**Kick-off: tracked robot with a manipulator arm**

Bomb-disposal and fire teams need a small remote-controlled robot that goes in ahead of people, shows them a suspect object and carries it away. It runs on tracks and has an arm with a gripper, and a camera. We will build 20 a year.

**Getting there**
- At most 600 mm wide, and 850 mm long over the tracks when it turns on a landing.
- At most 50 kg ready to run, so that two people can lift it.
- 2.5 m/s on level ground, an 80 per cent slope, and a kerb or pallet 150 mm high.
- 3.5 hours on a charge at a mean draw of 190 W. The teams' chargers suit 25.2 V packs.
- Rain, mud and dust, but no wading.

**Working there**
- The arm lifts 2.4 kg anywhere in its reach. It must take an object from the floor 600 mm ahead of the tracks, and from a shelf 1.2 m high.
- The gripper must come at an object from any angle, and turn on without having to unwind. It holds round things up to 50 mm across, and thin ones.
- Nothing on the arm may catch on rubble or door handles.
- The camera watches the gripper at work. It turns at least 150 degrees to each side, and looks from 25 degrees below level to 75 above.

**Stopping**
- A button on the robot and the loss of the radio link must each cut all drives. The operator keeps the picture.
- The robot must then stand still on the slope, and the arm must not fall.

Layout, drives, materials, processes and suppliers are open. Show me how each target is met, and say plainly where one is not.

---

## What the slope, the kerb and the shelf ask

I size the drives at the mass limit with payload: 52.4 kg, or 514 N.

- **Slope.** 80 per cent is 38.7 degrees. 514 × 0.625 = 321 N, or 161 N a track.
- **Kerb.** A belt wheel climbs poorly once the edge is above its axle. The wheels that fit have their axle 94 mm up, so 150 mm needs something more.
- **Shoulder.** Full stretch with 2.4 kg is the arm's worst case.
- **Energy.** 190 W × 3.5 h = 665 Wh.

## Choosing the layout

| Question | Chosen | Alternative, and why it loses |
|---|---|---|
| 150 mm kerb | Tracked flippers on the front axle | A fixed raised bow meets the edge, but always stands in front of the arm and cannot reach down on the far side |
| Flipper drive | One cross shaft, both in phase | Separate drives need two 138 mm gearmotors; the hull is 194 mm wide inside, so they cannot stand end to end, and ahead of the axle there is no room for the second |
| Arm's place | 58 mm behind the front axle | At mid-hull, 217 mm further back, floor reach ahead falls from 695 to 478 mm |
| Batteries | In pods between the belt runs | Beside the electronics they add 224 mm to a full hull: 738 + 224 = 962 mm, over the limit |
| Arm links | Hollow aluminium castings | Printed nylon is some 40 times less stiff; carbon fibre is lighter, but needs a mould for each shape and bonded metal seats |

The main axles are 550 mm apart. Raised 25 degrees, a 272 mm flipper has its tip axle at 94 + 272 × sin 25° = 209 mm, well above the kerb.

## Two track motors back to back

Each rear wheel is driven directly by a flat 500 W motor with a 10:1 gear and a spring brake. Two 94 mm motors fill the hull's width, with 6 mm between them.

The pulley's pitch radius is 76.4 mm. The slope asks 161 N × 0.0764 m = 12.3 N m of the rated 14, before rolling losses. 2.5 m/s is 312 rpm at the wheel and about 3,130 at the motor.

Two 6004 bearings carry each drive shaft. The belt's middle lies 14 mm outside the outer one, and the bearings are 14 mm apart, so the outer bearing takes twice the belt load. At the 30 N m peak that is 2 × 393 = 786 N, plus any extra pretension and twice the wheel's share of the weight.

Each rear axle slides 6 mm in slots to tension its belt. Polyethylene shoes back the lower runs where the robot rides over an edge.

## Flippers that can lift the nose

With 60 per cent of the weight on the front wheels, level flippers need 0.6 × 514 × 550/822 = 206 N at the tips. That is 56 N m; the drive gives 72 rated and 105 peak.

A 200 W gearmotor of 181:1 drives the shaft through a 45:19 spur stage. A fall on a flipper could break the gearbox, so a clutch slips at 115 N m. The gearbox then sees 115 × 19/45 = 49 N m, and it bears 50.

The front track pulley and the flipper's root pulley share a hub that turns freely on this shaft, so the track drives the flipper belt too.

## Lifting 2.4 kg at full stretch

The upper arm is 410 mm, the forearm 207, each wrist link 104, and the grasp lies 146 mm beyond: 971 mm in all. Six joints let the hand come from many angles, short of full stretch.

The shoulder carries 2.4 × 9.81 × 0.971 = 23 N m, plus about 18 for the arm's estimated own weight.

| Joint | Worst load, N m | Rated | Peak |
|---|---|---|---|
| J1, on the slope | 41 × 0.625 = 26 | 28 | 60 |
| J2 | 41 | 28 | 60 |
| J3 | about 20 | 28 | 60 |
| J4, J5 | about 7 | 5.4 | 17 |
| J6, load 100 mm off axis | 2.4 | 5.4 | 17 |

J2, J4 and J5 exceed their ratings while they lift. Holding is easier: 41/160 = 0.26 N m of a 0.3 N m motor. Each winding has a thermistor.

Strain wave gears suit the long lever: 10 arcminutes of backlash in a planetary gear would be 2.8 mm at the grasp. Two actuator sizes, 74.5 and 58 mm across, keep weight out of the wrist. Power and data pass through hollow shafts and slip rings, so beyond the arm's base no cable lies outside, and J1, J4 and J6 turn without end.

The upper arm's waist is 52 mm wide with a 3.3 mm wall. Under 30 N m on average it bends 1.7 mrad, about 1.3 mm at the grasp. In nylon that would be some 50 mm.

## Hand and camera

A self-locking lead screw pushes each finger with 200 N on a 16 mm crank. At the grasp, 48 mm from the pivot, that gives 200 × 16/48 = 67 N. With rubber at a friction of 0.5, two fingers hold 67 N against a load of 24 N. The tip pads close flat on thin things.

The camera stands behind the arm with its tilt axis 488 mm above the ground. Two geared servos turn it 170 degrees each way, and from 30 degrees down to 90 up.

## How 20 a year shapes the pieces

Moulding and die-casting tools make no sense at this volume. Plate, bar, printed nylon and sand castings do.

| Pieces | Material | Process and what it asks |
|---|---|---|
| Hull sides | 6061-T6, 8 mm | Laser, bored, tapped |
| Tub, deck, tray | 5052-H32, 3 to 4 mm | Laser; the tub has four 45-degree folds |
| Bearing housings, hubs | 6061-T6; drive hubs 7075-T6 | Turned, drilled in jigs |
| Shafts, spur gears | 42CrMo4 | Turned, ground or hobbed |
| Pulleys; rails | Acetal; HDPE | Turned and milled; milled |
| Levers, outer blades | 7075-T6 | Milled; laser |
| Spars, inner blades | 6061-T6 | Milled; laser |
| Arm base and links | A356 | Sand-cast round a core, seats bored |
| Actuator shells, covers | 6061-T6 | Turned; both halves centre on the bearing |
| Clamp rings; ring nuts, wire tubes | 7075-T6; stainless 303 | Turned |
| Pods, cowl, cable hood, camera housings, palm, fingers | PA12 | Printed in powder |
| Camera post, neck, yoke, deck box | 6061-T6 | Turned, sawn or milled |
| Cleats | TPU | Cut from a profile, welded to the belts |

Motors, gear sets, bearings, belts, clutch, packs, the hull's motor drivers, computer and slip rings are bought.

## Supply, stop and cables

Two packs of 25.2 V and 14 Ah hold 706 Wh. They feed a fuse box that opens from outside. A contactor supplies the tracks, flippers and arm. The stop button, the radio receiver and a watchdog relay are in series with its coil; the computer pulses the watchdog only while commands arrive. Computer and camera have their own branch, so the picture stays. The camera's servos take their 12 V through a relay that opens with the contactor, on a wire apart from the camera's.

The arm's joints have no brakes, which keeps them short. Without supply, relays short the motor windings and the arm sinks slowly.

## Building and servicing it

1. Fit the flipper shaft and its motor to the right side, then the cross bars, left side and tub with its tray.
2. Fit the track motors, drive wheels, rails, pods, front wheels and belts, then the flippers.
3. Close the deck. Screw down the arm's base, plug in its two cables and set the hood over them, then add the camera, which stands over the hood's rear end.
4. Build the actuators on the bench, then the arm from its base outward.

A key reaches the four screws of each rear axle through the wheel. Packs charge in place; changing one means taking its pod off. The hood comes off only after the camera.

## Check against the brief

- **Width, 600 mm:** met, 526 mm over the flippers' tension screws.
- **Length, 850 mm:** met, 738 mm with the flippers folded back.
- **Mass, 50 kg:** met at an estimated 43 kg; to be weighed. Both handles stand at the tail with 13 mm under the bar, too little for fingers, so lifting grips must be added.
- **2.5 m/s:** met by the gearing.
- **80 per cent slope:** torque met before losses, which may take 1.7 N m a track and are still to be measured; grip, balance and brake hold to be tested. Each brake's rating must be at least 12.3 N m at the wheel.
- **150 mm kerb:** met in geometry; to be tested.
- **3.5 hours:** not shown. 706/190 = 3.7 h takes new packs' full nominal capacity, and a loss of 6 per cent uses up the margin. Usable capacity, cold and aged, must be measured, or larger packs fitted.
- **Chargers:** the 25.2 V is nominal; charging takes 29.4 V at 10 A, which the teams have yet to confirm theirs give.
- **2.4 kg throughout the reach:** met for short lifts: J2 needs 41 of its peak 60 N m, J4 and J5 about 7 of 17. Steady motion at full stretch allows about 1 kg; how long a full lift may last has to be worked out.
- **Floor, 600 mm ahead:** met, 695 mm with the grasp 50 mm up.
- **Shelf, 1.2 m:** met with a level hand. The arm base puts the shoulder 524 mm above the ground, and 524 + 410 + 207 + 104 = 1,245 mm. That leaves 45 mm under the grasp, where half the hand's 66 mm needs 33. A base 80 mm lower would reach 735 mm along the floor, but only 1.17 m up. How far in over the shelf the hand gets is to be tested.
- **Any angle, no unwinding:** J6 is endless. Any angle is missed: J5 turns 115 degrees each way, so the hand cannot point back along the forearm, and near full stretch it can only come along the arm. The angles open at each distance must be worked out and put to the buyer.
- **50 mm and thin objects:** met, drawn round a 54 mm tube, and the tips close flat; grip to be tested.
- **Nothing to catch on the arm:** met while the fingers are closed; open fingers can hook on things, so an empty hand must be closed for driving. At its foot two cables loop over the deck and would be snagged if they lay bare, so a printed hood closes over both, from the foot to behind the deck box.
- **Camera:** angles met, 170 degrees each way, 30 down and 90 up. The arm stands partly in the view when it works straight ahead, so the view of the gripper is to be tested, and the post moved if the arm hides it.
- **Rain, mud, dust:** gasket, shaft seals and filtered vents; to be tested. The fan opens upward, and rain that gets through its foam leaves by a drain valve. The vents rule out wading. The arm's slit joint rings and bare push rods still need seals.
- **Stop, with picture:** met in the circuit for all drives, by the button and by the loss of either link. The stop receiver watches a link of its own, and by itself would leave the drives live when only the command link fails. The computer then halts them and stops its pulses, and the watchdog relay opens the contactor; both are to be tested. The picture stays after the button and after the loss of the stop link. It is missed when the command link fails both ways, as one radio carries commands and picture; a second one must be added for the picture. On the camera's own supply its two small servos would stay live with the picture, so their 12 V comes through a relay that opens with the contactor; whether their gears then hold the head is to be tested.
- **Arm must not fall:** missed, it sinks slowly; the rate under load is to be tested. That can still trap a hand, so each joint needs a brake that closes without supply. The joints grow longer and heavier, and the shoulder's load has to be summed anew. Brakes held open also draw current, and the 3.5 hours leave only 706/3.5 − 190 = 12 W for that; their mean draw is to be checked.
- **20 a year:** met; no piece needs a moulding or die-casting tool.

I accept two more trade-offs: the flippers cannot level the robot across a slope, and cast links weigh more than carbon fibre. The flipper gearbox is not settled yet: it has only 1 N m in hand when the clutch slips, and a clutch set 3 per cent high overloads it. It must be stronger, or the clutch's scatter shown to be smaller.

The brakes for the arm's joints are not in the model yet, and the robot can't be released without them.

design.py (build123d, millimetres) builds the pieces and their assembly, and ends with product, the parts list, where each made piece names the folder of its shop programs. Its other words: bodies: what moves as one, the first standing still; joins: how the copies of a body hold; joints: a tree, each at 0 in the pose drawn; stops: copies that meet at the end of a range; loops: pins that close a linkage; couples: gears, screws, belts and cables; rolls: how it runs on the floor; cables: drawn only; order: each copy with the way it comes from, and how far; show: about six seconds of the product at work; along: threaded on before the wire is fixed; yearly: how many are made in a year; spec: the ratings, loads, sizes and flows of such a product; drives: what moves each axis; tools: tool points with their payload; tolerances: datums, sizes and fits that matter, by piece. Part 1 of 5:

FILE: design.py
"""A tracked robot with two flippers, a six-axis arm with a two-finger hand, and a pan-tilt camera."""

import math
from bisect import bisect
from functools import cache
from itertools import accumulate
from types import SimpleNamespace
from typing import NamedTuple

from build123d import *


FLIPPER_ANGLE = 25
ARM_POSE = (-17, 16, -118, -43, 25, 66)  # J1 to J6, from the arm standing straight up
CAMERA_TILT = 16

# ---- Belts and pulleys: T10 profile with a K13 guide rib
PITCH, TOOTH_ROOT, TOOTH_TIP, TOOTH_H = 10, 5.3, 3.5, 2.5
BELT_W, BELT_LAND, BELT_BACK = 50, 0.9, 2.6  # land and back lie so far inside and outside the cords
RIB_W, RIB_H, RIB_GROOVE_W, RIB_GROOVE_H = 13, 6.5, 14, 7
PULLEY_TEETH, TIP_TEETH = 48, 22
PULLEY_R, TIP_R = (teeth * PITCH / math.tau for teeth in (PULLEY_TEETH, TIP_TEETH))
GAP_R, GAP_SUNK, GAP_FLANK = 2.5, 0.8, 20  # the tooth gaps have round roots
PULLEY_RECESS, PULLEY_WEB, PULLEY_DISH = 126, 11, 3
LIGHTENING_D, LIGHTENING_PCD, LIGHTENING_COUNT = 18, 104, 12
CLEAT_H, CLEAT_FOOT, CLEAT_TOP, TRACK_CLEATS, FLIPPER_CLEATS = 15, 11, 8, 32, 18
CLEAT_WELD, CLEAT_RELIEF = 8, 1.5  # the foot is bevelled to a weld that bends round the tip pulley
CLEAT_START = {-1: 165, 1: 174}  # along each main belt, from its foremost point
WHEELBASE, FLIPPER_L, AXLE_Z = 550, 272, 94
TRACK_Y, FLIPPER_Y = 110, 180  # inner edges of the belts
SIDES = (-1, 1)  # left, right

# ---- Hull
HULL_Y, SIDE_T, TUB_T, TUB_R, DECK_T = 105, 8, 3, 4, 4
NOSE_X, TAIL_X, FLOOR_Z, HULL_TOP, CHINE = -50, 622, 38, 164, 32  # inside of the tub
INNER_Y = HULL_Y - SIDE_T
GASKET_T, GASKET_GAP = 1.2, 1
EDGE_BREAK = 0.4  # on the tub's outer edges and vents, and round both faces of the deck
DECK_Z = HULL_TOP + GASKET_GAP + DECK_T
BAR_W, BAR_H, BAR_SCREW_Z, BAR_SCREW_Y = 12, 15, 158, 40
DECK_SCREW_X = range(-26, 600, 78)
FLOOR_SCREW_X, END_SCREW_Z = range(16, 600, 77), (92, 138)
DRAIN_AT, DRAIN_D = (570, 0), 8
TRAY_X, TRAY, TRAY_GAP, STUD_X, STUD_Y = 299, (400, 186, 3), 4, (105, 246, 480), 80
TRAY_Z = FLOOR_Z + TRAY_GAP + TRAY[2]
VENT_COUNT, VENT_PITCH, VENT_L, VENT_W, VENT_Z = 9, 12, 36, 5, 116
VENT_FILTER, FAN_FILTER = (6, 116, 46), (100, 15)
ADAPTER_L, ADAPTER_T, ADAPTER_WINDOW = 124, 12, 64
ADAPTER_SCREWS, ADAPTER_END_PITCH = (108, 140), 76
RAIL_X, RAIL_L, RAIL_H, RAIL_T, RAIL_RAMP = 275, 344, 31, 20, (24, 7)
RAIL_REACH, RAIL_SCREW_PITCH, RAIL_SCREW_IN, RAIL_CBORE = 73, 75, 23, 10
SHOE_W, SHOE_H, SHOE_WEB_H, SHOE_GROOVE = 51, 15, 36, 5  # the lower rails carry the robot over an edge
POD_X, POD_Z, POD_L, POD_H, POD_W, POD_WALL = 205, AXLE_Z, 230, 72, 53, 2.5
POD_EARS, POD_EAR_T = (244, 30), 4
PLUG, PLUG_Y, PLUG_IN = (26, 30, 18), 142, 8
SIDE_GLAND_X = 366
FUSE_X, FUSE_FLANGE, FUSE_WINDOW, FUSE_SCREWS, FUSE_IN, FUSE_OUT = 425, (86, 58, 4), (62, 44), (76, 40), 25, 32  # in the right side

# ---- Axles: 6004 bearings, DIN 6885 keys
SHAFT_D, COLLAR_D, SEAT_D, SHOULDER_D, BEARING_W = 20, 25, 42, 37, 12
PILOT_D, HUB_D, HUB_FLANGE_T, HUB_WAIST, HUB_PCD = 52, 80, 8, 50, 66
SLEEVE_L, SHIM_T, SEAL_W, END_WASHER = 11, 2, 5, (28, 3)
FRONT_FLANGE, FRONT_PCD = (76, 4), 64
REAR_FLANGE, REAR_PCD = (84, 6), 70
REAR_TRAVEL, ACCESS_D = 6, 6  # each rear axle slides to tension its belt; a key reaches all four of its screws through the wheel
DRAW_Y, DRAW_WASHER = 86, (13, 6.2, 0, 1.5)  # a screw in the tail draws each axle back
FRONT_FLOAT = 0.4  # beside each front bearing, for the hull's width
HUB_IN, HUB_OUT = TRACK_Y + PULLEY_DISH, FLIPPER_Y + BELT_W - PULLEY_DISH
FRONT_BEARING_Y = HUB_IN - SLEEVE_L - BEARING_W
DRIVE_HUB_OUT = TRACK_Y + BELT_W - PULLEY_DISH
DRIVE_HUB_IN = DRIVE_HUB_OUT - PULLEY_WEB - HUB_FLANGE_T
REAR_BEARING_Y = DRIVE_HUB_IN - SLEEVE_L - 2 * BEARING_W - SHIM_T
STUB_D, STUB_Y = 14, 73
TRACK_MOTOR_D, TRACK_MOTOR_L, TRACK_OUTPUT_D = 90, 94, 24
KEYS = {14: (5, 5, 3), 15: (5, 5, 3), 20: (6, 6, 3.5), 25: (8, 7, 4)}  # shaft: width, height, depth in the shaft

# ---- Flipper drive
MODULE, PINION_TEETH, GEAR_TEETH, BACKLASH, GEAR_W, GEAR_Y = 2, 19, 45, 0.12, 16, 71
PINION_X = MODULE * (PINION_TEETH + GEAR_TEETH) / 2
PINION_Y, PINION_HUB, PINION_NOSE = 54, 28, 19
PINION_BORE, GEAR_BORE, GEAR_PCD, CLUTCH_D, CLUTCH_L = 15, 40, 55, 66, 28
FLIPPER_MOTOR_D, FLIPPER_MOTOR_L, FLIPPER_PILOT, FLIPPER_MOTOR_PCD = 62, 138, 32, 52
MOUNT_Y, MOUNT_T, MOUNT_L, MOUNT_LEG, MOUNT_H, MOUNT_SCREWS, MOUNT_CORNER = 45, 8, 50, 12, 86, (24, 74), 6.5
SUPPORT_Y, SUPPORT, SUPPORT_STOP = 88, (PINION_BORE, 28, 7), 24.5  # a 6902 bearing carries the pinion's outer end
ENCODER_Y, ENCODER_D, ENCODER_W, READ_HEAD_Z, READ_HEAD_PITCH = 82, 50, 6, 48, 20

# ---- Flippers, measured along the flipper from the front axle
BLADE_T, BLADE_GAP = 6, 2
BLADE_IN, BLADE_OUT = FLIPPER_Y - BLADE_GAP, FLIPPER_Y + BELT_W + BLADE_GAP
LEVER_Y, LEVER_T, LEVER_LIP, LEVER_BOSS = BLADE_OUT + BLADE_T, 16, 3, 22
LEVER_EYE, LEVER_FLATS, LEVER_CORNER, SLOT_WASHER = 14, 13.95, 3, (17, 6.4, 0, 3)  # the shaft drives each lever by two flats
SLIT_W, SLIT_END, PINCH_X, PINCH_SEAT, PINCH_CBORE = 4, 28, -15.5, 8, 11  # a screw across the slit pinches the flats
JACK_PITCH, JACK_L, JACK_DEPTH, JACK_BAR_X, JACK_BAR, JACK_BAR_SCREWS = 40, 70, 18, 147, (12, 56, 15), 12
LEVER_OUTLINE = [(-8, 46), (62, 46), (79, 29)]
SLOT_X, SLOT_PITCH, SLOT_TRAVEL = 40, 44, 8
BLADE_ROOT = [(20, 34), (80, 34), (96, 13), (142, 13)]
BLADE_FORK, BLADE_TIP_R, BLADE_WINDOW = [(150, 33), (196, 33)], 27, (216, 22)
SPAR_OUTLINE, SPAR_WINDOW = [(84, 11), (152, 11), (152, 28), (194, 28)], (173, 24)
SPAR_SCREWS, STEM_SCREW = [(x, y) for x in (160, 186) for y in (-20, 20)], (103, 0)
TIP_AXLE_D, TIP_SEAT_D, TIP_BORE, TIP_BEARING_W, TIP_SHIM = 12, 28, 24, 8, (18, 12.1, 0, 1.9)  # 6001 bearings

# ---- Arm. The wrist is the spherical kind: J5 stands square to J4 and J6.
ARM_X, BASE_H, SHOULDER_L, UPPER_L, FORE_L, FORE_SIDE, WRIST_L = 58, 236.5, 119, 410, 207, 9.8, 104
FOOT_D, FOOT_T, FOOT_RIM, FOOT_PCD = 116, 9, 6, 100
DOWEL_OUT, DOWEL_DEPTH, DOWEL_SLOT = 3.5, 4.6, 2  # two dowels, in a hole and a slot, bring the foot back to its place
PANEL_W, PANEL_OUT, PANEL_Z, SOCKET_Z = 26, 45, (58, 114), (98, 74)
LINK_WALL, SEAT_PLAY, SEAT_STOP, JOINT_GAP = 3.3, 0.05, 1.5, 0.3
BAND, RING_T, RING_SLIT = 10, 1.6, 0.8  # a collar ends BAND from the joint ring's middle
# A link's skin: sections from an inner point (y, z) to an outer point (y, z), with their half width and their fullness
SHOULDER_ROWS = [
    (41.5, 10, -41.5, 10, 41.5, 2), (39, 17, -40, 17, 39, 2), (33, 27, -37, 27, 34, 2), (24, 39, -35, 39, 29, 2), (9, 51, -34, 51, 25, 2),
    (-5, 61, -35, 64, 24, 2), (-13, 69, -37, 80, 28, 2.1), (-15, 73, -38, 100, 34, 2.3), (-14.5, 75.5, -38, 125, 39.5, 2.4),
    (-13.5, 76.7, -35, 147, 41, 2.4), (-12.3, 77.3, -28, 158.5, 41.5, 2.2), (-11.2, 77.5, -18, 160.5, 41.5, 2.1), (-10, 77.5, -10, 160.5, 41.5, 2)]
UPPER_END = [
    (10, 41.5, 10, -41.5, 41.5, 2), (11.2, 41.5, 18, -40.5, 41, 2), (12.3, 41.7, 29, -35.5, 40, 2.2), (13.5, 42.3, 38, -25, 39, 2.4),
    (14.5, 43.5, 43, -3, 37.5, 2.5), (15, 46, 45, 25, 34, 2.4), (14.5, 55, 45, 50, 31, 2.3), (13, 80, 45, 80, 28, 2.2), (8, 140, 41, 140, 27, 2.2)]
UPPER_ROWS = [*UPPER_END, (6, UPPER_L / 2, 39, UPPER_L / 2, 26, 2.2), *[(a, UPPER_L - b, c, UPPER_L - d, w, n) for a, b, c, d, w, n in UPPER_END[::-1]]]
FORE_ROWS = [
    (-10, 41.5, -10, -41.5, 41.5, 2), (-11.2, 41.5, -18, -41.5, 41.5, 2.1), (-12.3, 41.7, -28, -39.5, 41.5, 2.2), (-13.5, 42.3, -36, -28, 41, 2.4),
    (-14.5, 43.5, -41, -5, 39, 2.4), (-15, 46, -44, 25, 35, 2.3), (-13, 56, -44, 52, 31, 2.2), (-7, 80, -43, 80, 28, 2.1), (4, 115, -40, 115, 26, 2),
    (14, 150, -39, 150, 27, 2), (21.5, 178, -41.5, 178, 31.5, 2), (32.5 - FORE_SIDE, FORE_L - BAND, -32.5 - FORE_SIDE, FORE_L - BAND, 32.5, 2)]
WRIST_ROWS = [
    (32.5, 10, -32.5, 10, 32.5, 2), (31.5, 17, -32, 17, 31.5, 2), (28.5, 26, -31, 26, 29, 2), (22, 37, -31, 37, 25, 2), (7, 48, -32, 48, 21, 2),
    (-6, 57, -35, 58, 19, 2), (-12, 64, -38, 72, 22, 2.1), (-14.5, 67.5, -41, 90, 26.5, 2.4), (-14, 69.7, -41, 110, 30.5, 2.6),
    (-13.2, 70.8, -37, 125, 32, 2.5), (-12.2, 71.3, -28, 134.5, 32.5, 2.2), (-11.1, 71.5, -18, 136.5, 32.5, 2.1), (-10, 71.5, -10, 136.5, 32.5, 2)]
PALM_ROWS = [
    (32.5, 10, -32.5, 10, 32.5, 2), (33, 22, -33, 22, 31, 2), (35, 45, -35, 45, 26, 2.2), (38, 75, -38, 75, 21, 2.6), (39, 95, -39, 95, 19, 3), (37, 106, -37, 106, 17, 3)]

# ---- Actuators. Heights count from the joint ring's middle; the gear lies above it, the motor below.
LARGE = SimpleNamespace(
    name="Large", d=74.5, collar=81.5, radial=6, roller=(50, 61), clamp_pcd=68, stator=(50, 31), drum=24, lead_r=20, diaphragm=0.3, gauge=(33, 46),
    ratio=160, spline=(70, 52, 6), spline_pcd=62, spline_count=12, spline_screw=(3, 14), gear_top=24, boss=(32, 18), boss_pcd=25, boss_screw=(4, 10))
SMALL = SimpleNamespace(
    name="Small", d=58, collar=63.5, radial=4, roller=(30, 41), clamp_pcd=50, stator=(38, 23), drum=19, lead_r=16, diaphragm=0.2, gauge=(24, 32),
    ratio=110, spline=(50, 36.5, 4.5), spline_pcd=44, spline_count=6, spline_screw=(2.5, 12), gear_top=21, boss=(23, 11), boss_pcd=17, boss_screw=(3, 8))
RADIAL_Z, STOP_RIM, BARREL_WALL, BARREL_END, MOTOR_FLOOR = 5.5, 3.5, 4.5, -20, -4
ROLLER_Z, ROLLER_W, ROLLER_LAND, CLAMP_GAP = 2.5, 5, 1.7, 0.15  # the clamp ring bears on the bearing before it meets the shell
FINE_PITCH, RELIEF_Z, RELIEF_DEPTH, SPIGOT_TOP, NUT_NOTCH = 0.5, (7.25, 8.25), 0.4, 11, (3, 1.2)
BOSS_Z, BOSS_T, BOSS_SCREWS, FOIL_T, GAUGE_HOLE = 10, 2.5, 9, 0.2, 2
GEAR_COVER_T, GEAR_COVER_BOSS, PILOT_WALL, PILOT_OVER = 2, (12, 3), 1, 0.8
FRONT_ROTOR_BEARING, REAR_ROTOR_BEARING = (10, 19, 5), (17, 23, 4)  # 6800 and 6703
ROTOR_BORE, ROTOR_POCKET, WAVE_BORE, ROTOR_FLAT, ROTOR_END_PLAY = 6.6, (14.6, -7.5), 9, 4.1, 0.2
STATOR_END, MOTOR_COVER_Z, MOTOR_COVER_END, ROTOR_END, CODE_WHEEL = -19, -22, -24, -25.4, (25, 1)
COILS, COIL_GAP, LEAD_HOLE, GROMMET_BORE, MOTOR_LEAD, GAUGE_LEAD = 12, 1.6, 4, 3, 0, 180  # the leads leave at these angles
BOARD_D, BOARD_BORE, BOARD_PCD, BOARD_Z, DRIVER_T, BOARD_SLOT, BOARD_NOTCH = 44, 7, 34, -28, 1.2, 4, 3
BOARD_WASHER = (5, 2.2, 0, 0.3)
SOCKET_R, SOCKET_ANGLES, GAUGE_SOCKET = 15.5, {"slip ring": 50, "bus": 130, "motor": 270}, (-14.5, -1)
WIRE_TUBE, TUBE_BUSH, TUBE_NUT_H, TUBE_THREAD_L = (6, 4), (7, 4), 2, 6.5
CUP_D, CUP_Z, CAPSULE, CAPSULE_STUB = 13.9, (-8, -9.2), (12.5, 15.5), (5, 6)  # a 12.5 mm capsule slip ring lies inside the rotor
MAGNET_D, MAGNET_BORE, MAGNET_T, MAGNET_SEAT = 11, 5.5, 2, 11.1  # the angle chip lies outside the magnet's rim
BUS_SOCKET_X, BUS_SOCKET = (9, 18), (11, 4)

# ---- Hand
PALM_WALL, BULKHEAD_Z, PIVOT, PIVOT_D = 2.5, (77, 86), (27, 98), 4
FINGER_W, FINGER_HUB, CRANK, CRANK_W, CRANK_PIN, FINGER_RANGE = 18, 8, 16, 9.5, 3, (-13, 35)
PAD, PAD_ANGLES, PAD_BED = (22, 16, 2), (-15, 40), 0.2
TIP_ANGLE, TIP_PAD, TIP_REACH, TIP_T = 10, (16, 16, 2), (79, 98), 6  # closed by TIP_ANGLE, the tip pads lie flat on each other
FINGER_BACK, FINGER_FRONT = [(7.8, -1), (18, 57), (-3.5, 78)], [(4.7, 55), (-6.9, 12), (-6.9, 0)]
GRASP_Z, TUBE_D, TUBE_ENDS = 146, 54, (-50, 200)
PUSHER_D, PUSHER_FOLD, PUSHER_L, PUSHER_EARS, ROD_D = 16, 9, 44, 24, 5  # the motor lies beside the lead screw
STROKE = [round(CRANK * math.tan(math.radians(angle)), 1) for angle in FINGER_RANGE]

# ---- Camera
CAMERA_X, POST_D, POST_H, POST_FLANGE, POST_PCD = 420, 28, 154, (52, 5), 41
POST_GROOVE_Z, POST_GROOVE_W, POST_GROOVE_D = range(14, 140, 9), 4, 25
NECK, NECK_CBORE, PAN_GAP = (32, 36, 53), 25, 3
YOKE_L, YOKE_W, YOKE_H, YOKE_COVER_T = 69, 38, 109, 2.5
YOKE_WALL, YOKE_FLOOR, YOKE_RIM, YOKE_CORNER, YOKE_GLAND_Z = 3, 5, 8, 4.4, 46
YOKE_SCREWS = [(s * (YOKE_L - YOKE_RIM) / 2, z) for s in SIDES for z in (20, YOKE_H)]
HEAD_OUTLINE, HEAD_W, HEAD_WALL, LID_H = [(-73, 70), (43, 70), (46, 52), (34, -28), (-49, -33)], 46, 3, 11
HEAD_Y, LENS_Z, LENS_D, LID_SCREWS = YOKE_W / 2 + 1, 38, 32, [(x, y) for x in (-64, 36) for y in (7, 39)]
ZOOM_BLOCK, ZOOM_X = (62, 36, 40), -10
SERVO_BODY, SERVO_SHAFT, SERVO_FLAT, SERVO_OUT = (-14, 22, 24, 30), 14, 6, 21
SERVO_SCREWS = [(x, y) for x in (-10, 18) for y in (-8, 8)]

# ---- On the deck
BOX_AT, BOX, BOX_WALL, BOX_SCREWS, BOX_SOCKET_Z = (255, -33), (110, 80, 33), 4, (98, 68), 19
BOX_SOCKET_Y = (16, -4)
COWL_X, COWL_W, COWL_H, COWL_WALL, COWL_SCREWS = 541, 116, 42, 3, 104
FAN_W, FAN_T, FAN_HOLES, FAN_BORE, GUARD_WIRE = 92, 25, 82.5, 88, 1.6  # standard 92 mm fan
KNOB_D, KNOB_H = 28, 12
HANDLE_X, HANDLE_Y, HANDLE_PITCH, HANDLE_H = 543, 69, 96, 17
STOP_AT, AERIAL_AT, AERIAL_H = (440, 44), (458, 88), 187  # the aerial ends under the camera head's sweep
STOP_AERIAL_AT, STOP_AERIAL_H = (352, 82), 85
CHARGE_AT, CHARGE_FLANGE, CHARGE_D, CHARGE_SCREWS = (434, -79), (28, 2), 16, 21
SWITCH_AT, CLIP_X, CLIP_Y, CLIP_H, PANEL_NUT_H = (440, -44), (225, 315), -83, 3.5, 3
HOOD_X, HOOD_Y, HOOD_TOPS, HOOD_SLOPE, HOOD_WALL = (42, 334.5), (-95.5, 62.5), (110.5, 76.5), (111, 151), 2.5  # measured from the arm's axis
HOOD_NOTCH, HOOD_EAR, HOOD_SCREWS = (102, -78.5), (17, 4), [(87, -86), (87, 70), (341.5, -60), (341.5, 45)]
DECK_GLANDS = [(372, 22), (372, -13), (468, 62)]

# ---- On the tray: size, and the place of each copy
COMPUTER = ((120, 110, 48), [(172, -30)])
MOTOR_DRIVER = ((70, 50, 24), [(455, -40), (455, 40), (150, 62)])
CONVERTER = ((70, 36, 20), [(295, -68), (295, 68)])
STOP_RECEIVER = ((36, 50, 22), [(214, 62)])
CONTACTOR = ((44, 44, 46), [(385, 12)])
RETURN_BAR = ((70, 20, 14), [(375, -75)])
ARM_GATEWAY, ARM_CONTROLLER = (60, 50, 12), (48, 36, 22)
POWER_BOARD, POWER_BOARD_AT, POWER_BOARD_HOLES, STANDOFF_H, BOARD_T = (100, 80), (295, 0), (90, 70), 12, 1.6
POWER_SOCKETS = {"inlet": (28, -30), "converter": (-10, -30), "monitor": (-30, -30), "receiver": (-24, 30), "button": (4, 30), "coil": (28, 30)}
BOARD_RELAY, BOARD_RELAYS = (29, 13, 16), [(275, 0), (315, 0)]  # watchdog, camera servos

# ---- Threads and screws
COARSE = {2: 0.4, 2.5: 0.45, 3: 0.5, 4: 0.7, 5: 0.8, 6: 1, 8: 1.25}
CLEARANCE = {2: 2.4, 2.5: 2.9, 3: 3.4, 4: 4.5, 5: 5.5, 6: 6.6, 8: 9}
CAP_HEAD = {2: 3.8, 2.5: 4.5, 3: 5.5, 4: 7, 5: 8.5, 6: 10, 8: 13}
BUTTON_HEAD = {2.5: 4.7, 3: 5.7, 4: 7.6, 5: 9.5, 6: 10.5, 8: 14}
HEXAGON = {4: (7, 2.8, 3.2), 6: (10, 4, 5.2)}  # across flats, height of a head, height of a nut
SUNK_HEAD, SINK = 2.24, 0.2  # ISO 10642 heads, seated so far under the face
TAPPING_PILOT = 2.3
PRESS, LIGHT_PRESS, SLIP, BOND, KEY_PLAY = 0.02, 0.01, 0.02, 0.04, 0.02  # on the diameter; BOND is the gap for retaining compound


# ======================================================================== features

class Holes(NamedTuple):
    """Like holes, each running down -z from its place. kind: plain, blind, sunk, tapped (blind) or threaded (through)."""
    kind: str
    d: float
    depth: float
    places: list
    pitch: float = 0

    @property
    def lead(self):
        return self.pitch or COARSE[self.d]

    @property
    def drill_d(self):
        return CLEARANCE[self.d] if self.kind == "sunk" else round(self.d - self.lead, 2) if self.kind in ("tapped", "threaded") else self.d

    @property
    def drill_depth(self):
        return self.depth + 1.6 * self.lead if self.kind == "tapped" else self.depth

    @property
    def sink_d(self):
        return SUNK_HEAD * self.d + 2 * SINK


def spots(points, z=0, down=False):
    return [Pos(x, y, z) * Rot(180 * down, 0, 0) for x, y in points]


def circle(pcd, count, start=0):
    return [(pcd / 2 * math.cos(a), pcd / 2 * math.sin(a)) for a in (math.radians(start + 360 * k / count) for k in range(count))]


def corners(length, width, at=(0, 0)):
    return [(at[0] + i * length / 2, at[1] + j * width / 2) for i in SIDES for j in SIDES]


def facing(origin, z_dir, x_dir=None):
    return Plane(origin=origin, x_dir=x_dir, z_dir=z_dir).location


def within(frames, places):
    return [frame * place for frame in frames for place in places]


def seated(holes):
    """Where the screws of these holes sit."""
    return [place * Pos(0, 0, -SINK * (holes.kind == "sunk")) for place in holes.places]


def half_section(points):
    """Half of a turned piece, from (radius, z) or (radius, z, chamfer)."""
    out = []
    for k, point in enumerate(points):
        here = Vector(point[0], 0, point[1])
        near = [Vector(p[0], 0, p[1]) for p in (points[k - 1], points[(k + 1) % len(points)])]
        out += [here + (p - here).normalized() * point[2] for p in near] if len(point) > 2 else [here]
    return Face(Wire.make_polygon(out))


def tube_section(outer, inner, z0, z1, edge=0):
    return half_section([(d / 2, z, edge) if d and edge else (d / 2, z) for d, z in ((inner, z0), (outer, z0), (outer, z1), (inner, z1))])


def outline(points, radius=0, plane=Plane.XY):
    face = Face(Wire.make_polygon([(*p, 0) for p in points]))
    face = face if face.normal_at().Z > 0 else -face
    return plane * (face.fillet_2d(radius, face.vertices()) if radius else face)


def mirrored(points):
    return [*points, *[(x, -y) for x, y in points[::-1]]]


def hole_shape(holes):
    r, point = holes.drill_d / 2, holes.drill_d / 2 / math.tan(math.radians(59))
    wall = {
        "plain": lambda: [(r, 0.5), (r, -holes.depth - 0.5), (0, -holes.depth - 0.5)],
        "blind": lambda: [(r, 0.5), (r, -holes.depth), (0, -holes.depth - point)],
        "threaded": lambda: [(holes.d / 2, 0.5), (holes.d / 2, -holes.depth - 0.5), (0, -holes.depth - 0.5)],
        "tapped": lambda: [(holes.d / 2, 0.5), (holes.d / 2, -holes.depth), (r, -holes.depth), (r, -holes.drill_depth), (0, -holes.drill_depth - point)],
        "sunk": lambda: [(holes.sink_d / 2 + 0.1, 0.1), (r, r - holes.sink_d / 2), (r, -holes.depth - 0.5), (0, -holes.depth - 0.5)],
    }[holes.kind]()
    return Solid.revolve(half_section([(0, wall[0][1]), *wall]), 360, Axis.Z)


def drill(*patterns):
    for holes in patterns:
        with Locations(*holes.places):
            add(hole_shape(holes), mode=Mode.SUBTRACT)


def block(xs, ys, zs, mode=Mode.ADD):
    with Locations((sum(xs) / 2, sum(ys) / 2, sum(zs) / 2)):
        Box(xs[1] - xs[0], ys[1] - ys[0], zs[1] - zs[0], mode=mode)


def about(size, at=0):
    return at - size / 2, at + size / 2


def keyway_reach(d):
    return d / 2 - KEYS[d][2] + KEYS[d][1] + 0.3


def hub_keyway(d, z0, z1):
    block((0, keyway_reach(d)), about(KEYS[d][0]), (z0, z1), Mode.SUBTRACT)


def key_place(d, z):
    """A key's seat in a shaft along z; it opens toward +x."""
    return facing((d / 2 - KEYS[d][2], 0, z), (1, 0, 0), (0, 0, 1))


def shaft_keyways(keys):
    for d, length, z in keys:
        with BuildSketch(Plane(key_place(d, z))) as slot:
            SlotOverall(length, KEYS[d][0])
        extrude(slot.sketch, KEYS[d][1], mode=Mode.SUBTRACT)


def belt_arcs(r1, r2, span):
    """Lean of the runs, and the lengths of half the first wrap, one run and the second wrap."""
    lean = math.asin((r1 - r2) / span)
    return lean, r1 * (math.pi / 2 + lean), span * math.cos(lean), r2 * (math.pi - 2 * lean)


def belt_length(r1, r2, span):
    _, first, run, second = belt_arcs(r1, r2, span)
    return 2 * (first + run) + second


def on_belt(r1, r2, span, s):
    """The point s along a belt's cords, its outward normal, and the radius that it is bent to."""
    lean, first, run, second = belt_arcs(r1, r2, span)
    total = belt_length(r1, r2, span)
    side = 1 if s % total <= total / 2 else -1
    s = min(s % total, total - s % total)
    angle = math.pi - s / r1 if s < first else math.pi / 2 - lean - max(s - first - run, 0) / r2
    normal = Vector(math.cos(angle), side * math.sin(angle))
    share = min(max((s - first) / run, 0), 1)
    return Vector(span * share, 0) + normal * (r1 + (r2 - r1) * share), normal, {0: r1, 1: r2}.get(share, math.inf)


def belt_loop(r1, r2, span, offset):
    _, first, run, second = belt_arcs(r1, r2, span)
    a, b, c, d, e, f = (p + n * offset for p, n, _ in (on_belt(r1, r2, span, s) for s in (-first, 0, first, first + run, first + run + second / 2, -first - run)))
    return Face(Wire([Edge.make_three_point_arc(a, b, c), Edge.make_line(c, d), Edge.make_three_point_arc(d, e, f), Edge.make_line(f, a)]))


def tooth_gap(radius):
    """One gap of a pulley with that outside radius, on +x."""
    centre, flank = Vector(radius - GAP_SUNK, 0), math.radians(GAP_FLANK)
    feet = [centre + Vector(-math.sin(flank), s * math.cos(flank)) * GAP_R for s in SIDES]
    tops = [foot + Vector(math.cos(flank), s * math.sin(flank)) * 4 for foot, s in zip(feet, SIDES)]
    return Face(Wire([Edge.make_line(tops[1], feet[1]), Edge.make_three_point_arc(feet[1], centre - Vector(GAP_R, 0), feet[0]), Edge.make_line(feet[0], tops[0]), Edge.make_line(*tops)]))


def gear_outline(teeth):
    """Involute spur teeth of 20 degrees, the first on +x."""
    pitch_r = MODULE * teeth / 2
    base, root, tip = pitch_r * math.cos(math.radians(20)), pitch_r - 1.25 * MODULE, pitch_r + MODULE
    roll = lambda r: math.tan(math.acos(min(base / r, 1))) - math.acos(min(base / r, 1))
    half = lambda r: (math.pi * MODULE / 2 - BACKLASH) / (2 * pitch_r) + roll(pitch_r) - roll(r)
    low, edges = max(base, root), []
    for k in range(teeth):
        at = lambda r, side, step=0: Vector(r, 0).rotate(Axis.Z, math.degrees(math.tau * (k + step) / teeth + side * half(r)))
        edges += [Edge.make_three_point_arc(at(low, s), at((low + tip) / 2, s), at(tip, s)) for s in SIDES]
        edges += [Edge.make_line(at(root, s), at(low, s)) for s in SIDES if low > root]
        edges += [Edge.make_three_point_arc(at(tip, -1), at(tip, 0), at(tip, 1)), Edge.make_three_point_arc(at(root, 1), at(root, 0, 0.5), at(root, -1, 1))]
    return Face(Wire(edges))


def even(rows, count):
    """Rows at even steps, on curves that pass through the given ones and never overshoot them."""
    steps = [max(math.dist(a[:2], b[:2]), math.dist(a[2:4], b[2:4])) ** 0.7 for a, b in zip(rows, rows[1:])]
    rates = [[(v - u) / h for u, v in zip(a, b)] for a, b, h in zip(rows, rows[1:], steps)]
    slopes = [rates[0], *([2 * p * q / (p + q) if p * q > 0 else 0 for p, q in zip(a, b)] for a, b in zip(rates, rates[1:])), rates[-1]]
    out, run = [], [0, *accumulate(steps)]
    for s in (i * run[-1] / (count - 1) for i in range(count)):
        k = min(bisect(run, s), len(steps)) - 1
        t, h = (s - run[k]) / steps[k], steps[k]
        out.append([(1 + 2 * t) * (1 - t) ** 2 * a + t * (1 - t) ** 2 * h * p + t * t * (3 - 2 * t) * b + t * t * (t - 1) * h * q
                    for a, b, p, q in zip(rows[k], rows[k + 1], slopes[k], slopes[k + 1])])
    return out


def oval(row):
    """24 points round a section, which reaches half to each side along x. Fullness 2 is an ellipse."""
    a, b, (half, fullness) = Vector(0, *row[:2]), Vector(0, *row[2:4]), row[4:]
    turns = [(math.cos(step * math.pi / 12), math.sin(step * math.pi / 12)) for step in range(24)]
    return [(a + b) / 2 + ((a - b) / 2 * c + Vector(half * s, 0, 0)) * (abs(c) ** fullness + abs(s) ** fullness) ** (-1 / fullness) for c, s in turns]


def sections(rows, wall=0):
    """The sections of a link's skin, or of the room that a wall leaves inside it."""
    ovals, faces = [oval(row) for row in even(rows, round(2.3 * len(rows)))], []
    way = lambda points, i: (points[(i + 1) % 24] - points[i - 1]) / 2
    for k, points in enumerate(ovals):
        before, after = ovals[max(k - 1, 0)], ovals[min(k + 1, len(ovals) - 1)]
        inward = [way(points, 0).cross(way(points, 6)).cross(way(points, i)).normalized() for i in range(24)]
        lean = [abs(way(points, i).cross(after[i] - before[i]).normalized().dot(inward[i])) for i in range(24)]
        points = [point + n * wall / max(share, 0.35) for point, n, share in zip(points, inward, lean)]
        faces.append(Face(Wire([
            Edge.make_spline([points[i % 24] for i in range(q, q + 7)], [way(points, q), way(points, (q + 6) % 24)], parameters=list(range(7)), scale=False) for q in range(0, 24, 6)])))
    return faces


# ======================================================================== standard parts

@cache
def screw(standard, d, length):
    r, edge = d / 2, 0.6 * COARSE[d]
    head = {
        "ISO4762": lambda: [(r, 0), (CAP_HEAD[d] / 2, 0), (CAP_HEAD[d] / 2, d, 0.08 * d), (0, d)],
        "ISO7380": lambda: [(r, 0), (BUTTON_HEAD[d] / 2, 0), (BUTTON_HEAD[d] / 2, 0.1 * d), (0.4 * BUTTON_HEAD[d], 0.35 * d), (0.22 * BUTTON_HEAD[d], 0.55 * d), (0, 0.55 * d)],
        "ISO10642": lambda: [(r, r - SUNK_HEAD * r), (SUNK_HEAD * r, 0), (0, 0)],
        "ISO4026": lambda: [(r, 0), (0, 0)],
    }[standard]()
    with BuildPart() as part:
        revolve(half_section([(0, -length), (r, -length, edge), *head]), Axis.Z)
        with BuildSketch(Plane.XY.offset(head[-1][1])):
            RegularPolygon(d * {"ISO4762": 0.4, "ISO4026": 0.25}.get(standard, 0.31), 6, major_radius=False)
        extrude(amount=-0.45 * d, mode=Mode.SUBTRACT)
    return part.part


@cache
def hex_bolt(d, length):
    flats, height, _ = HEXAGON[d]
    with BuildPart() as part:
        with BuildSketch():
            RegularPolygon(flats / 2, 6, major_radius=False)
        extrude(amount=height)
        revolve(half_section([(0, -length), (d / 2, -length, 0.6 * COARSE[d]), (d / 2, 0), (0, 0)]), Axis.Z)
    return part.part


@cache
def hex_nut(d, insert=0):
    flats, _, height = HEXAGON[d]
    with BuildPart() as part:
        with BuildSketch():
            RegularPolygon(flats / 2, 6, major_radius=False)
            Circle(d / 2, mode=Mode.SUBTRACT)
        extrude(amount=height)
        if insert:
            revolve(tube_section(flats - 0.9, d, height, height + insert), Axis.Z)
    return part.part


@cache
def tapping_screw(length=9.5):
    with BuildPart() as part:
        revolve(half_section([(0, -length), (0.3, -length), (1.45, 2.3 - length), (1.45, 0), (2.75, 0), (2.75, 1.4), (1.8, 2.4), (0, 2.4)]), Axis.Z)
        block(about(3), about(0.7), (1.2, 3), Mode.SUBTRACT)
        block(about(0.7), about(3), (1.2, 3), Mode.SUBTRACT)
    return part.part


@cache
def ring(outer, inner, z0, z1, edge=0):
    with BuildPart() as part:
        revolve(tube_section(outer, inner, z0, z1, edge), Axis.Z)
    return part.part


def pin(d, length):
    return ring(d, 0, 0, length, 0.1 * d)


def spring_pin(d, length):
    return ring(d, 0.6 * d, 0, length, 0.06 * d)


def inner_ring(bore, outside, width):
    return ring(bore + 0.32 * (outside - bore), bore, 0, width)


@cache
def outer_ring(bore, outside, width):
    seal, race, r = bore / 2 + 0.16 * (outside - bore) + 0.05, outside / 2 - 0.16 * (outside - bore), outside / 2
    with BuildPart() as part:
        revolve(half_section([(seal, 0.3), (race, 0.3), (race, 0), (r, 0), (r, width), (race, width), (race, width - 0.3), (seal, width - 0.3)]), Axis.Z)
    return part.part


@cache
def key(d, length):
    with BuildPart() as part:
        with BuildSketch():
            SlotOverall(length, KEYS[d][0] - KEY_PLAY)
        extrude(amount=KEYS[d][1])
    return part.part


@cache
def gland(thread):
    r = thread / 2
    flats, top = {12: (15, 22), 16: (19, 25)}[thread]
    with BuildPart() as part:
        revolve(half_section([(r - 2.6, -8), (r, -8), (r, 5.5), (r + 2.4, 5.5), (r + 2.4, top - 5), (r, top), (r - 2.6, top)]), Axis.Z)
        with BuildSketch():
            RegularPolygon(flats / 2, 6, major_radius=False)
            Circle(r - 2.6, mode=Mode.SUBTRACT)
        extrude(amount=3.5)
    return part.part


@cache
def panel_nut(thread, height=PANEL_NUT_H):
    with BuildPart() as part:
        with BuildSketch():
            RegularPolygon((thread + 3) / 2, 6, major_radius=False)
            Circle(thread / 2, mode=Mode.SUBTRACT)
        extrude(amount=height)
    return part.part


def unit_screws(size, at=(0, 0)):
    return corners(size[0] - 12, size[1] - 12, at)[::3]


def unit_holes(size):
    return Holes("threaded", 4, 8, spots(unit_screws(size), down=True))


@cache
def unit(size):
    """A cased electric unit, with a terminal strip along its top."""
    with BuildPart() as part:
        with BuildSketch():
            RectangleRounded(*size[:2], 3)
        extrude(amount=size[2])
        block(about(size[0] - 10), about(9), (size[2], size[2] + 6))
        drill(unit_holes(size))
    return part.part


# ======================================================================== hull

HULL_PROFILE = [(NOSE_X, HULL_TOP), (NOSE_X, FLOOR_Z + CHINE), (NOSE_X + CHINE, FLOOR_Z), (TAIL_X - CHINE, FLOOR_Z), (TAIL_X, FLOOR_Z + CHINE), (TAIL_X, HULL_TOP)]
BAR_X = (NOSE_X + BAR_W / 2, TAIL_X - BAR_W / 2)
SLIDE_SCREWS = [(k * RAIL_SCREW_PITCH, RAIL_SCREW_IN) for k in range(-2, 3)]
RETURN_SCREWS = SLIDE_SCREWS[::2]
WALL_TIES = [(x, BAR_SCREW_Z) for x in (*BAR_X, *about(ADAPTER_END_PITCH, ARM_X))]
WALL_MOUNT = corners(*MOUNT_SCREWS, (PINION_X, AXLE_Z))
WALL_DOWELS = [(PINION_X, z) for z in about(MOUNT_SCREWS[1], AXLE_Z)]
WALL_READ_HEAD = [(x, AXLE_Z + READ_HEAD_Z) for x in about(READ_HEAD_PITCH)]
WALL_FUSE_BOX = corners(*FUSE_SCREWS, (FUSE_X, AXLE_Z))
TRAY_UNITS = (COMPUTER, MOTOR_DRIVER, CONVERTER, STOP_RECEIVER, CONTACTOR, RETURN_BAR)
TRAY_SCREWS = [p for size, places in TRAY_UNITS for at in places for p in unit_screws(size, at)]
STANDOFFS = corners(*POWER_BOARD_HOLES, POWER_BOARD_AT)
STUDS = [(x, s * STUD_Y) for x in STUD_X for s in SIDES]
EDGE_Y = HULL_Y - SIDE_T / 2
DECK_SCREWS = [(x, s * EDGE_Y) for s in SIDES for x in DECK_SCREW_X] + [(x, s * BAR_SCREW_Y) for x in BAR_X for s in SIDES]
FOOT_SCREWS, FOOT_DOWELS = circle(FOOT_PCD, 4, 45), circle(FOOT_PCD, 2, 90)


def shifted(points, at):
    return [(x + at[0], y + at[1]) for x, y in points]


def side_holes(side):
    """Holes through a hull side, which lies with x along the robot and y upward."""
    top = lambda points: spots(points, SIDE_T)
    rails = [(RAIL_X + x, AXLE_Z + s * (RAIL_REACH - y)) for s, screws in zip(SIDES, (SLIDE_SCREWS, RETURN_SCREWS)) for x, y in screws]
    return [
        Holes("threaded", 4, SIDE_T, top(shifted(circle(FRONT_PCD, 4, 45), (0, AXLE_Z)) + corners(*POD_EARS, (POD_X, POD_Z)) + WALL_FUSE_BOX * (side > 0))),
        Holes("threaded", 5, SIDE_T, top(rails)),
        Holes("threaded", 16, SIDE_T, top([(SIDE_GLAND_X, POD_Z)]), 1.5),
        Holes("plain", CLEARANCE[4], SIDE_T, top(WALL_TIES + WALL_READ_HEAD * (side < 0))),
        *[Holes("plain", CLEARANCE[5], SIDE_T, top(WALL_MOUNT)), Holes("plain", 4, SIDE_T, top(WALL_DOWELS))] * (side > 0)]


def seam_screws():
    """Where the tub is screwed to a side, as (x, z) and the way out: floor, chines, nose and tail."""
    ends = list(zip((NOSE_X, TAIL_X), SIDES))
    return [*[((x, FLOOR_Z), Vector(0, -1)) for x in FLOOR_SCREW_X],
            *[((x - s * CHINE / 2, FLOOR_Z + CHINE / 2), Vector(s, -1).normalized()) for x, s in ends],
            *[((x, z), Vector(s, 0)) for x, s in ends for z in END_SCREW_Z]]


def side_edge_holes():
    z = SIDE_T / 2
    return Holes("tapped", 4, 8.5, [facing((x, HULL_TOP, z), (0, 1, 0)) for x in DECK_SCREW_X] + [facing((*at, z), out) for at, out in seam_screws()])


def fuse_window():
    with BuildSketch() as window:
        with Locations((FUSE_X, AXLE_Z)):
            RectangleRounded(*FUSE_WINDOW, 4)
    return window.sketch


def side_openings():
    """The front housing's bore, and the slots for the rear housing and its four screws."""
    with BuildSketch() as openings:
        with Locations((0, AXLE_Z)):
            Circle(PILOT_D / 2)
        with Locations((WHEELBASE, AXLE_Z)):
            SlotCenterToCenter(REAR_TRAVEL, PILOT_D)
            with Locations(*circle(REAR_PCD, 4, 45)):
                SlotCenterToCenter(REAR_TRAVEL, CLEARANCE[5])
    return openings.sketch


def hull_side(side):
    with BuildPart() as part:
        with BuildSketch() as plate:
            Polygon(*HULL_PROFILE, align=None)
            fillet(plate.vertices().filter_by(lambda v: v.Y < HULL_TOP), TUB_R)
            add(side_openings(), mode=Mode.SUBTRACT)
            if side > 0:
                add(fuse_window(), mode=Mode.SUBTRACT)
        extrude(amount=SIDE_T)
        drill(*side_holes(side), side_edge_holes())
    return part.part


def make_left_hull_side():
    return hull_side(-1)


def make_right_hull_side():
    return hull_side(1)


def tub_holes():
    under = lambda points: spots(points, FLOOR_Z - TUB_T, down=True)
    seams = [facing((x, s * EDGE_Y, z), (out.X, 0, out.Y)) * Pos(0, 0, TUB_T) for (x, z), out in seam_screws() for s in SIDES]
    return [
        Holes("plain", 5, TUB_T, seams),
        Holes("plain", CLEARANCE[6], TUB_T, [facing((TAIL_X + TUB_T, s * DRAW_Y, AXLE_Z), (1, 0, 0)) for s in SIDES]),
        Holes("plain", 4, TUB_T, under(STUDS)),
        Holes("plain", DRAIN_D, TUB_T, under([DRAIN_AT]))]


def tub_outside():
    corner = TUB_T * math.tan(math.radians(22.5))
    steps = [(-TUB_T, 0), (-TUB_T, -corner), (-corner, -TUB_T), (corner, -TUB_T), (TUB_T, -corner), (TUB_T, 0)]
    with BuildSketch(Plane.XZ) as outside:
        Polygon(*[(x + u, z + v) for (x, z), (u, v) in zip(HULL_PROFILE, steps)], align=None)
        fillet(outside.vertices().filter_by(lambda v: v.Y < HULL_TOP), TUB_R + TUB_T)
    return outside.sketch


def vent_slots():
    """The fan draws its air in here, through the tail."""
    with BuildSketch(Plane.YZ.offset(TAIL_X + TUB_T)) as slots:
        with Locations((0, VENT_Z)), GridLocations(VENT_PITCH, 0, VENT_COUNT, 1):
            SlotOverall(VENT_L, VENT_W, rotation=90)
    return slots.sketch


def make_hull_tub():
    with BuildPart() as part:
        extrude(tub_outside(), HULL_Y, both=True)
        chamfer([*part.faces().filter_by(Plane.XZ).edges(), *part.edges().filter_by(Axis.Y).group_by(Axis.Z)[-1]], EDGE_BREAK)
        with BuildSketch(Plane.XZ) as inside:
            Polygon(*HULL_PROFILE, align=None)
            fillet(inside.vertices().filter_by(lambda v: v.Y < HULL_TOP), TUB_R)
        extrude(amount=HULL_Y, both=True, mode=Mode.SUBTRACT)
        extrude(vent_slots(), -TUB_T, mode=Mode.SUBTRACT)
        chamfer([edge for slot in part.faces().sort_by(Axis.X)[-1].inner_wires() for edge in slot.edges()], EDGE_BREAK)
        drill(*tub_holes())
    return part.part


def make_drain_valve():
    r = (DRAIN_D + PRESS) / 2
    with BuildPart() as part:
        revolve(half_section([(0, 1.2), (r + 2, 1.2, 0.8), (r + 2, 0), (r, 0), (r, -TUB_T), (r - 1.5, -TUB_T), (r - 1.5, 0), (0, 0)]), Axis.Z)
    return part.part


def tray_holes():
    under = lambda points: spots(points, TRAY_Z - TRAY[2], down=True)
    return [Holes("plain", CLEARANCE[4], TRAY[2], under(TRAY_SCREWS)), Holes("plain", CLEARANCE[3], TRAY[2], under(STANDOFFS)), Holes("plain", 5, TRAY[2], under(STUDS))]


def make_tray():
    """Holds the electrics clear of the floor."""
    with BuildPart() as part:
        with BuildSketch(Plane.XY.offset(TRAY_Z)):
            with Locations((TRAY_X, 0)):
                RectangleRounded(*TRAY[:2], 5)
        extrude(amount=-TRAY[2])
        drill(*tray_holes())
    return part.part


def make_fuse_box():
    """Its flange seals on the hull side, and its lid comes off by hand."""
    with BuildPart() as part:
        with BuildSketch():
            RectangleRounded(*FUSE_FLANGE[:2], 4)
            with Locations(*corners(*FUSE_SCREWS)):
                Circle(CLEARANCE[4] / 2, mode=Mode.SUBTRACT)
        extrude(amount=FUSE_FLANGE[2])
        with BuildSketch(Plane.XY.offset(-SIDE_T - FUSE_IN)):
            RectangleRounded(FUSE_WINDOW[0] - 1, FUSE_WINDOW[1] - 1, 4)
        extrude(amount=SIDE_T + FUSE_IN + FUSE_OUT)
        fillet(part.edges().group_by(Axis.Z)[-1], 3)
    return part.part


def make_vent_filter():
    with BuildPart() as part:
        block((TAIL_X - VENT_FILTER[0], TAIL_X), about(VENT_FILTER[1]), about(VENT_FILTER[2], VENT_Z))
    return part.part


def bar_holes():
    ends = [facing((0, s * INNER_Y, BAR_SCREW_Z - HULL_TOP), (0, s, 0)) for s in SIDES]
    return [Holes("tapped", 4, 9.5, ends), Holes("tapped", 4, 8.5, spots([(0, s * BAR_SCREW_Y) for s in SIDES]))]


def make_cross_bar():
    with BuildPart() as part:
        block(about(BAR_W), about(2 * INNER_Y), (-BAR_H, 0))
        drill(*bar_holes())
    return part.part


def adapter_holes():
    z = BAR_SCREW_Z - (DECK_Z - DECK_T)
    return [
        Holes("threaded", 6, ADAPTER_T, spots(FOOT_SCREWS)),
        Holes("threaded", 5, ADAPTER_T, spots(corners(*ADAPTER_SCREWS))),
        Holes("tapped", 4, 9.5, [facing((x, s * INNER_Y, z), (0, s, 0)) for s in SIDES for x in about(ADAPTER_END_PITCH)]),
        Holes("plain", 4, ADAPTER_T, spots(FOOT_DOWELS))]


def make_arm_adapter():
    with BuildPart() as part:
        block(about(ADAPTER_L), about(2 * INNER_Y), (-ADAPTER_T, 0))
        Hole(ADAPTER_WINDOW / 2)
        drill(*adapter_holes())
    return part.part


def deck_sketch():
    with BuildSketch() as sketch:
        with Locations(((NOSE_X + TAIL_X) / 2, 0)):
            RectangleRounded(TAIL_X - NOSE_X + 2 * TUB_T, 2 * HULL_Y, 2)
        with Locations(*DECK_SCREWS):
            Circle(CLEARANCE[4] / 2, mode=Mode.SUBTRACT)
    return sketch.sketch


def make_deck_gasket():
    with BuildPart() as part:
        extrude(deck_sketch(), GASKET_T)
        with BuildSketch():
            with Locations(((NOSE_X + TAIL_X) / 2, 0)):
                RectangleRounded(TAIL_X - NOSE_X - 2 * BAR_W, 2 * INNER_Y, 2)
        extrude(amount=GASKET_T, mode=Mode.SUBTRACT)
    return part.part


HANDLE_SCREWS = corners(HANDLE_PITCH, 2 * HANDLE_Y, (HANDLE_X, 0))
CASED_SCREWS = unit_screws(ARM_GATEWAY, BOX_AT) + unit_screws(ARM_CONTROLLER, (ARM_X, 0))


def deck_holes():
    top = lambda points: spots(points, DECK_T)
    return [
        Holes("plain", CLEARANCE[6], DECK_T, top(shifted(FOOT_SCREWS, (ARM_X, 0)))),
        Holes("plain", CLEARANCE[5], DECK_T, top(corners(*ADAPTER_SCREWS, (ARM_X, 0)))),
        Holes("plain", CLEARANCE[4], DECK_T, top(HANDLE_SCREWS + CASED_SCREWS + corners(*BOX_SCREWS, BOX_AT) + shifted(FOOT_DOWELS, (ARM_X, 0)))),
        Holes("threaded", 3, DECK_T, top(corners(CHARGE_SCREWS, CHARGE_SCREWS, CHARGE_AT))),
        Holes("plain", CLEARANCE[3], DECK_T, top(corners(COWL_SCREWS, COWL_SCREWS, (COWL_X, 0)))),
        Holes("plain", FAN_BORE, DECK_T, top([(COWL_X, 0)])),
        Holes("threaded", 4, DECK_T, top(shifted(circle(POST_PCD, 4, 45), (CAMERA_X, 0)) + shifted(HOOD_SCREWS, (ARM_X, 0)))),
        *[Holes("plain", thread + 0.5, DECK_T, top(points)) for thread, points in ((8, [AERIAL_AT, STOP_AERIAL_AT]), (12, DECK_GLANDS), (16, [STOP_AT, SWITCH_AT, CHARGE_AT]))]]


def make_deck():
    with BuildPart() as part:
        extrude(deck_sketch(), DECK_T)
        chamfer([edge for face in part.faces().filter_by(Plane.XY) for edge in face.outer_wire().edges()], EDGE_BREAK)
        drill(*deck_holes())
    return part.part


def rail_outline(height):
    """The belt runs along y = 0."""
    run, rise = RAIL_RAMP
    half = [(RAIL_L / 2 - run, 0), (RAIL_L / 2, rise), (RAIL_L / 2, height)]
    return outline([*half, *[(-x, y) for x, y in half[::-1]]], 3)


def make_return_rail():
    """Keeps a main belt's upper run off the battery pod."""
    with BuildPart() as part:
        extrude(rail_outline(RAIL_H), RAIL_T)
        with Locations(*spots(RETURN_SCREWS, RAIL_T)):
            CounterBoreHole(CLEARANCE[5] / 2, 5, RAIL_CBORE)
    return part.part


SHOE_GROOVE_Z = TRACK_Y + BELT_W / 2 - HULL_Y


def make_slide_rail():
    """Its shoe backs a main belt's lower run on both sides of the rib, and guides the rib."""
    with BuildPart() as part:
        extrude(rail_outline(SHOE_WEB_H), RAIL_T)
        with Locations(*spots(SLIDE_SCREWS, RAIL_T)):
            CounterBoreHole(CLEARANCE[5] / 2, 5, RAIL_CBORE)
        extrude(rail_outline(SHOE_H), SHOE_W)
        block(about(2 * RAIL_L), about(2 * SHOE_GROOVE), about(RIB_GROOVE_W, SHOE_GROOVE_Z), Mode.SUBTRACT)
    return part.part


def pod_holes():
    return Holes("plain", 5, POD_EAR_T, spots(corners(*POD_EARS), POD_EAR_T))


def make_battery_pod():
    with BuildPart() as part:
        with BuildSketch():
            RectangleRounded(POD_L, POD_H, 4)
        extrude(amount=POD_W)
        fillet(part.edges().group_by(Axis.Z)[-1], 3)
        with BuildSketch():
            with Locations(*[(0, y) for y in about(POD_EARS[1])]):
                SlotCenterToCenter(POD_EARS[0], 12)
        extrude(amount=POD_EAR_T)
        block(about(POD_L - 2 * POD_WALL), about(POD_H - 2 * POD_WALL), (0, POD_W - POD_WALL), Mode.SUBTRACT)
        block((0, POD_L), about(PLUG[1] + 1.5), about(PLUG[2] + 1.5, PLUG_Y - HULL_Y), Mode.SUBTRACT)
        drill(pod_holes())
    return part.part


BATTERY = (POD_L - 2 * POD_WALL - 1, POD_H - 2 * POD_WALL - 1, POD_W - POD_WALL - 0.5)


def make_battery():
    with BuildPart() as part:
        block(about(BATTERY[0]), about(BATTERY[1]), (0, BATTERY[2]))
        fillet(part.edges().filter_by(Axis.X), 3)
        block((BATTERY[0] / 2 - PLUG_IN, POD_L), about(PLUG[1]), about(PLUG[2], PLUG_Y - HULL_Y), Mode.SUBTRACT)
    return part.part


def make_battery_plug():
    with BuildPart() as part:
        block((0, PLUG[0]), about(PLUG[1]), about(PLUG[2]))
        chamfer(part.edges().group_by(Axis.X)[-1], 2)
    return part.part


def make_power_board():
    with BuildPart() as part:
        with BuildSketch():
            RectangleRounded(*POWER_BOARD, 3)
            with Locations(*corners(*POWER_BOARD_HOLES)):
                Circle(1.6, mode=Mode.SUBTRACT)
        extrude(amount=BOARD_T)
    return part.part

def make_board_relay():
    with BuildPart() as part:
        block(about(BOARD_RELAY[0]), about(BOARD_RELAY[1]), (0, BOARD_RELAY[2]))
    return part.part


def make_standoff():
    with BuildPart() as part:
        with BuildSketch():
            RegularPolygon(2.75, 6, major_radius=False)
            Circle(1.5, mode=Mode.SUBTRACT)
        extrude(amount=STANDOFF_H)
    return part.part


# ======================================================================== axles and tracks; z counts outward from the robot's middle

def front_housing_holes():
    return Holes("sunk", 4, FRONT_FLANGE[1], spots(circle(FRONT_PCD, 4, 45), HULL_Y + FRONT_FLANGE[1]))


def make_front_housing():
    z0, z1, stop = FRONT_BEARING_Y, HULL_Y + FRONT_FLANGE[1], FRONT_BEARING_Y + BEARING_W + FRONT_FLOAT
    seat, pilot, flange, shoulder = (SEAT_D - LIGHT_PRESS) / 2, PILOT_D / 2 - 0.01, FRONT_FLANGE[0] / 2, SHOULDER_D / 2
    with BuildPart() as part:
        revolve(half_section([
            (seat, z0, 0.5), (pilot, z0, 0.8), (pilot, HULL_Y), (flange, HULL_Y), (flange, z1, 0.5), (seat, z1, 0.5),
            (seat, z1 - SEAL_W), (shoulder, z1 - SEAL_W), (shoulder, stop), (seat, stop)]), Axis.Z)
        drill(front_housing_holes())
    return part.part


REAR_HOUSING_END = REAR_BEARING_Y + 2 * BEARING_W + SHIM_T + SEAL_W + 2


def rear_housing_holes():
    return Holes("plain", CLEARANCE[5], REAR_FLANGE[1], spots(circle(REAR_PCD, 4, 45), HULL_Y + REAR_FLANGE[1]))


def make_rear_housing():
    z0, z1, stop = REAR_BEARING_Y, REAR_HOUSING_END, REAR_BEARING_Y + BEARING_W
    seat, pilot, flange, shoulder = (SEAT_D - LIGHT_PRESS) / 2, PILOT_D / 2 - 0.03, REAR_FLANGE[0] / 2, SHOULDER_D / 2
    with BuildPart() as part:
        revolve(half_section([
            (seat, z0, 0.5), (pilot, z0, 0.8), (pilot, HULL_Y), (flange, HULL_Y), (flange, HULL_Y + REAR_FLANGE[1], 0.5),
            (PILOT_D / 2, HULL_Y + REAR_FLANGE[1]), (PILOT_D / 2, z1, 0.8), (seat, z1, 0.8),
            (seat, stop + SHIM_T), (shoulder, stop + SHIM_T), (shoulder, stop), (seat, stop)]), Axis.Z)
        drill(rear_housing_holes())
    return part.part


DRIVE_SHAFT_END, FLIPPER_SHAFT_END = DRIVE_HUB_OUT - 0.5, LEVER_Y + LEVER_T - 0.5
STUB_KEY = (STUB_D, 18, (STUB_Y + INNER_Y) / 2)  # shaft, length, place
HUB_KEY = (SHAFT_D, 16, (DRIVE_HUB_IN + DRIVE_HUB_OUT) / 2 - 0.5)
CLUTCH_KEY = (COLLAR_D, 32, GEAR_Y - 6)
PINION_KEY = (PINION_BORE, 32, (PINION_Y + SUPPORT_Y) / 2)
REAR_SEAT_END, FLATS_Y = REAR_BEARING_Y + 2 * BEARING_W + SHIM_T, LEVER_Y - 1


def end_thread(d, depth, *ends):
    return Holes("tapped", d, depth, [Pos(0, 0, z) * Rot(180 * (z <= 0), 0, 0) for z in ends])


def make_drive_shaft():
    stub, collar, journal, end = (STUB_D - SLIP) / 2, COLLAR_D / 2, (SHAFT_D + LIGHT_PRESS) / 2, (SHAFT_D - SLIP) / 2
    with BuildPart() as part:
        revolve(half_section([
            (0, STUB_Y), (stub, STUB_Y, 0.8), (stub, INNER_Y), (collar, INNER_Y, 0.4), (collar, REAR_BEARING_Y), (journal, REAR_BEARING_Y),
            (journal, REAR_SEAT_END), (end, REAR_SEAT_END), (end, DRIVE_SHAFT_END, 0.8), (0, DRIVE_SHAFT_END)]), Axis.Z)
        shaft_keyways([STUB_KEY, HUB_KEY])
        drill(end_thread(8, 15, DRIVE_SHAFT_END))
    return part.part


def flipper_shaft_section():
    journal = (SHAFT_D - SLIP) / 2
    half = [(COLLAR_D / 2, FRONT_BEARING_Y, 0.4), (journal, FRONT_BEARING_Y), (journal, FLIPPER_SHAFT_END, 0.8), (0, FLIPPER_SHAFT_END)]
    return half_section([*half, *[(r, -z, *edge) for r, z, *edge in half[::-1]]])
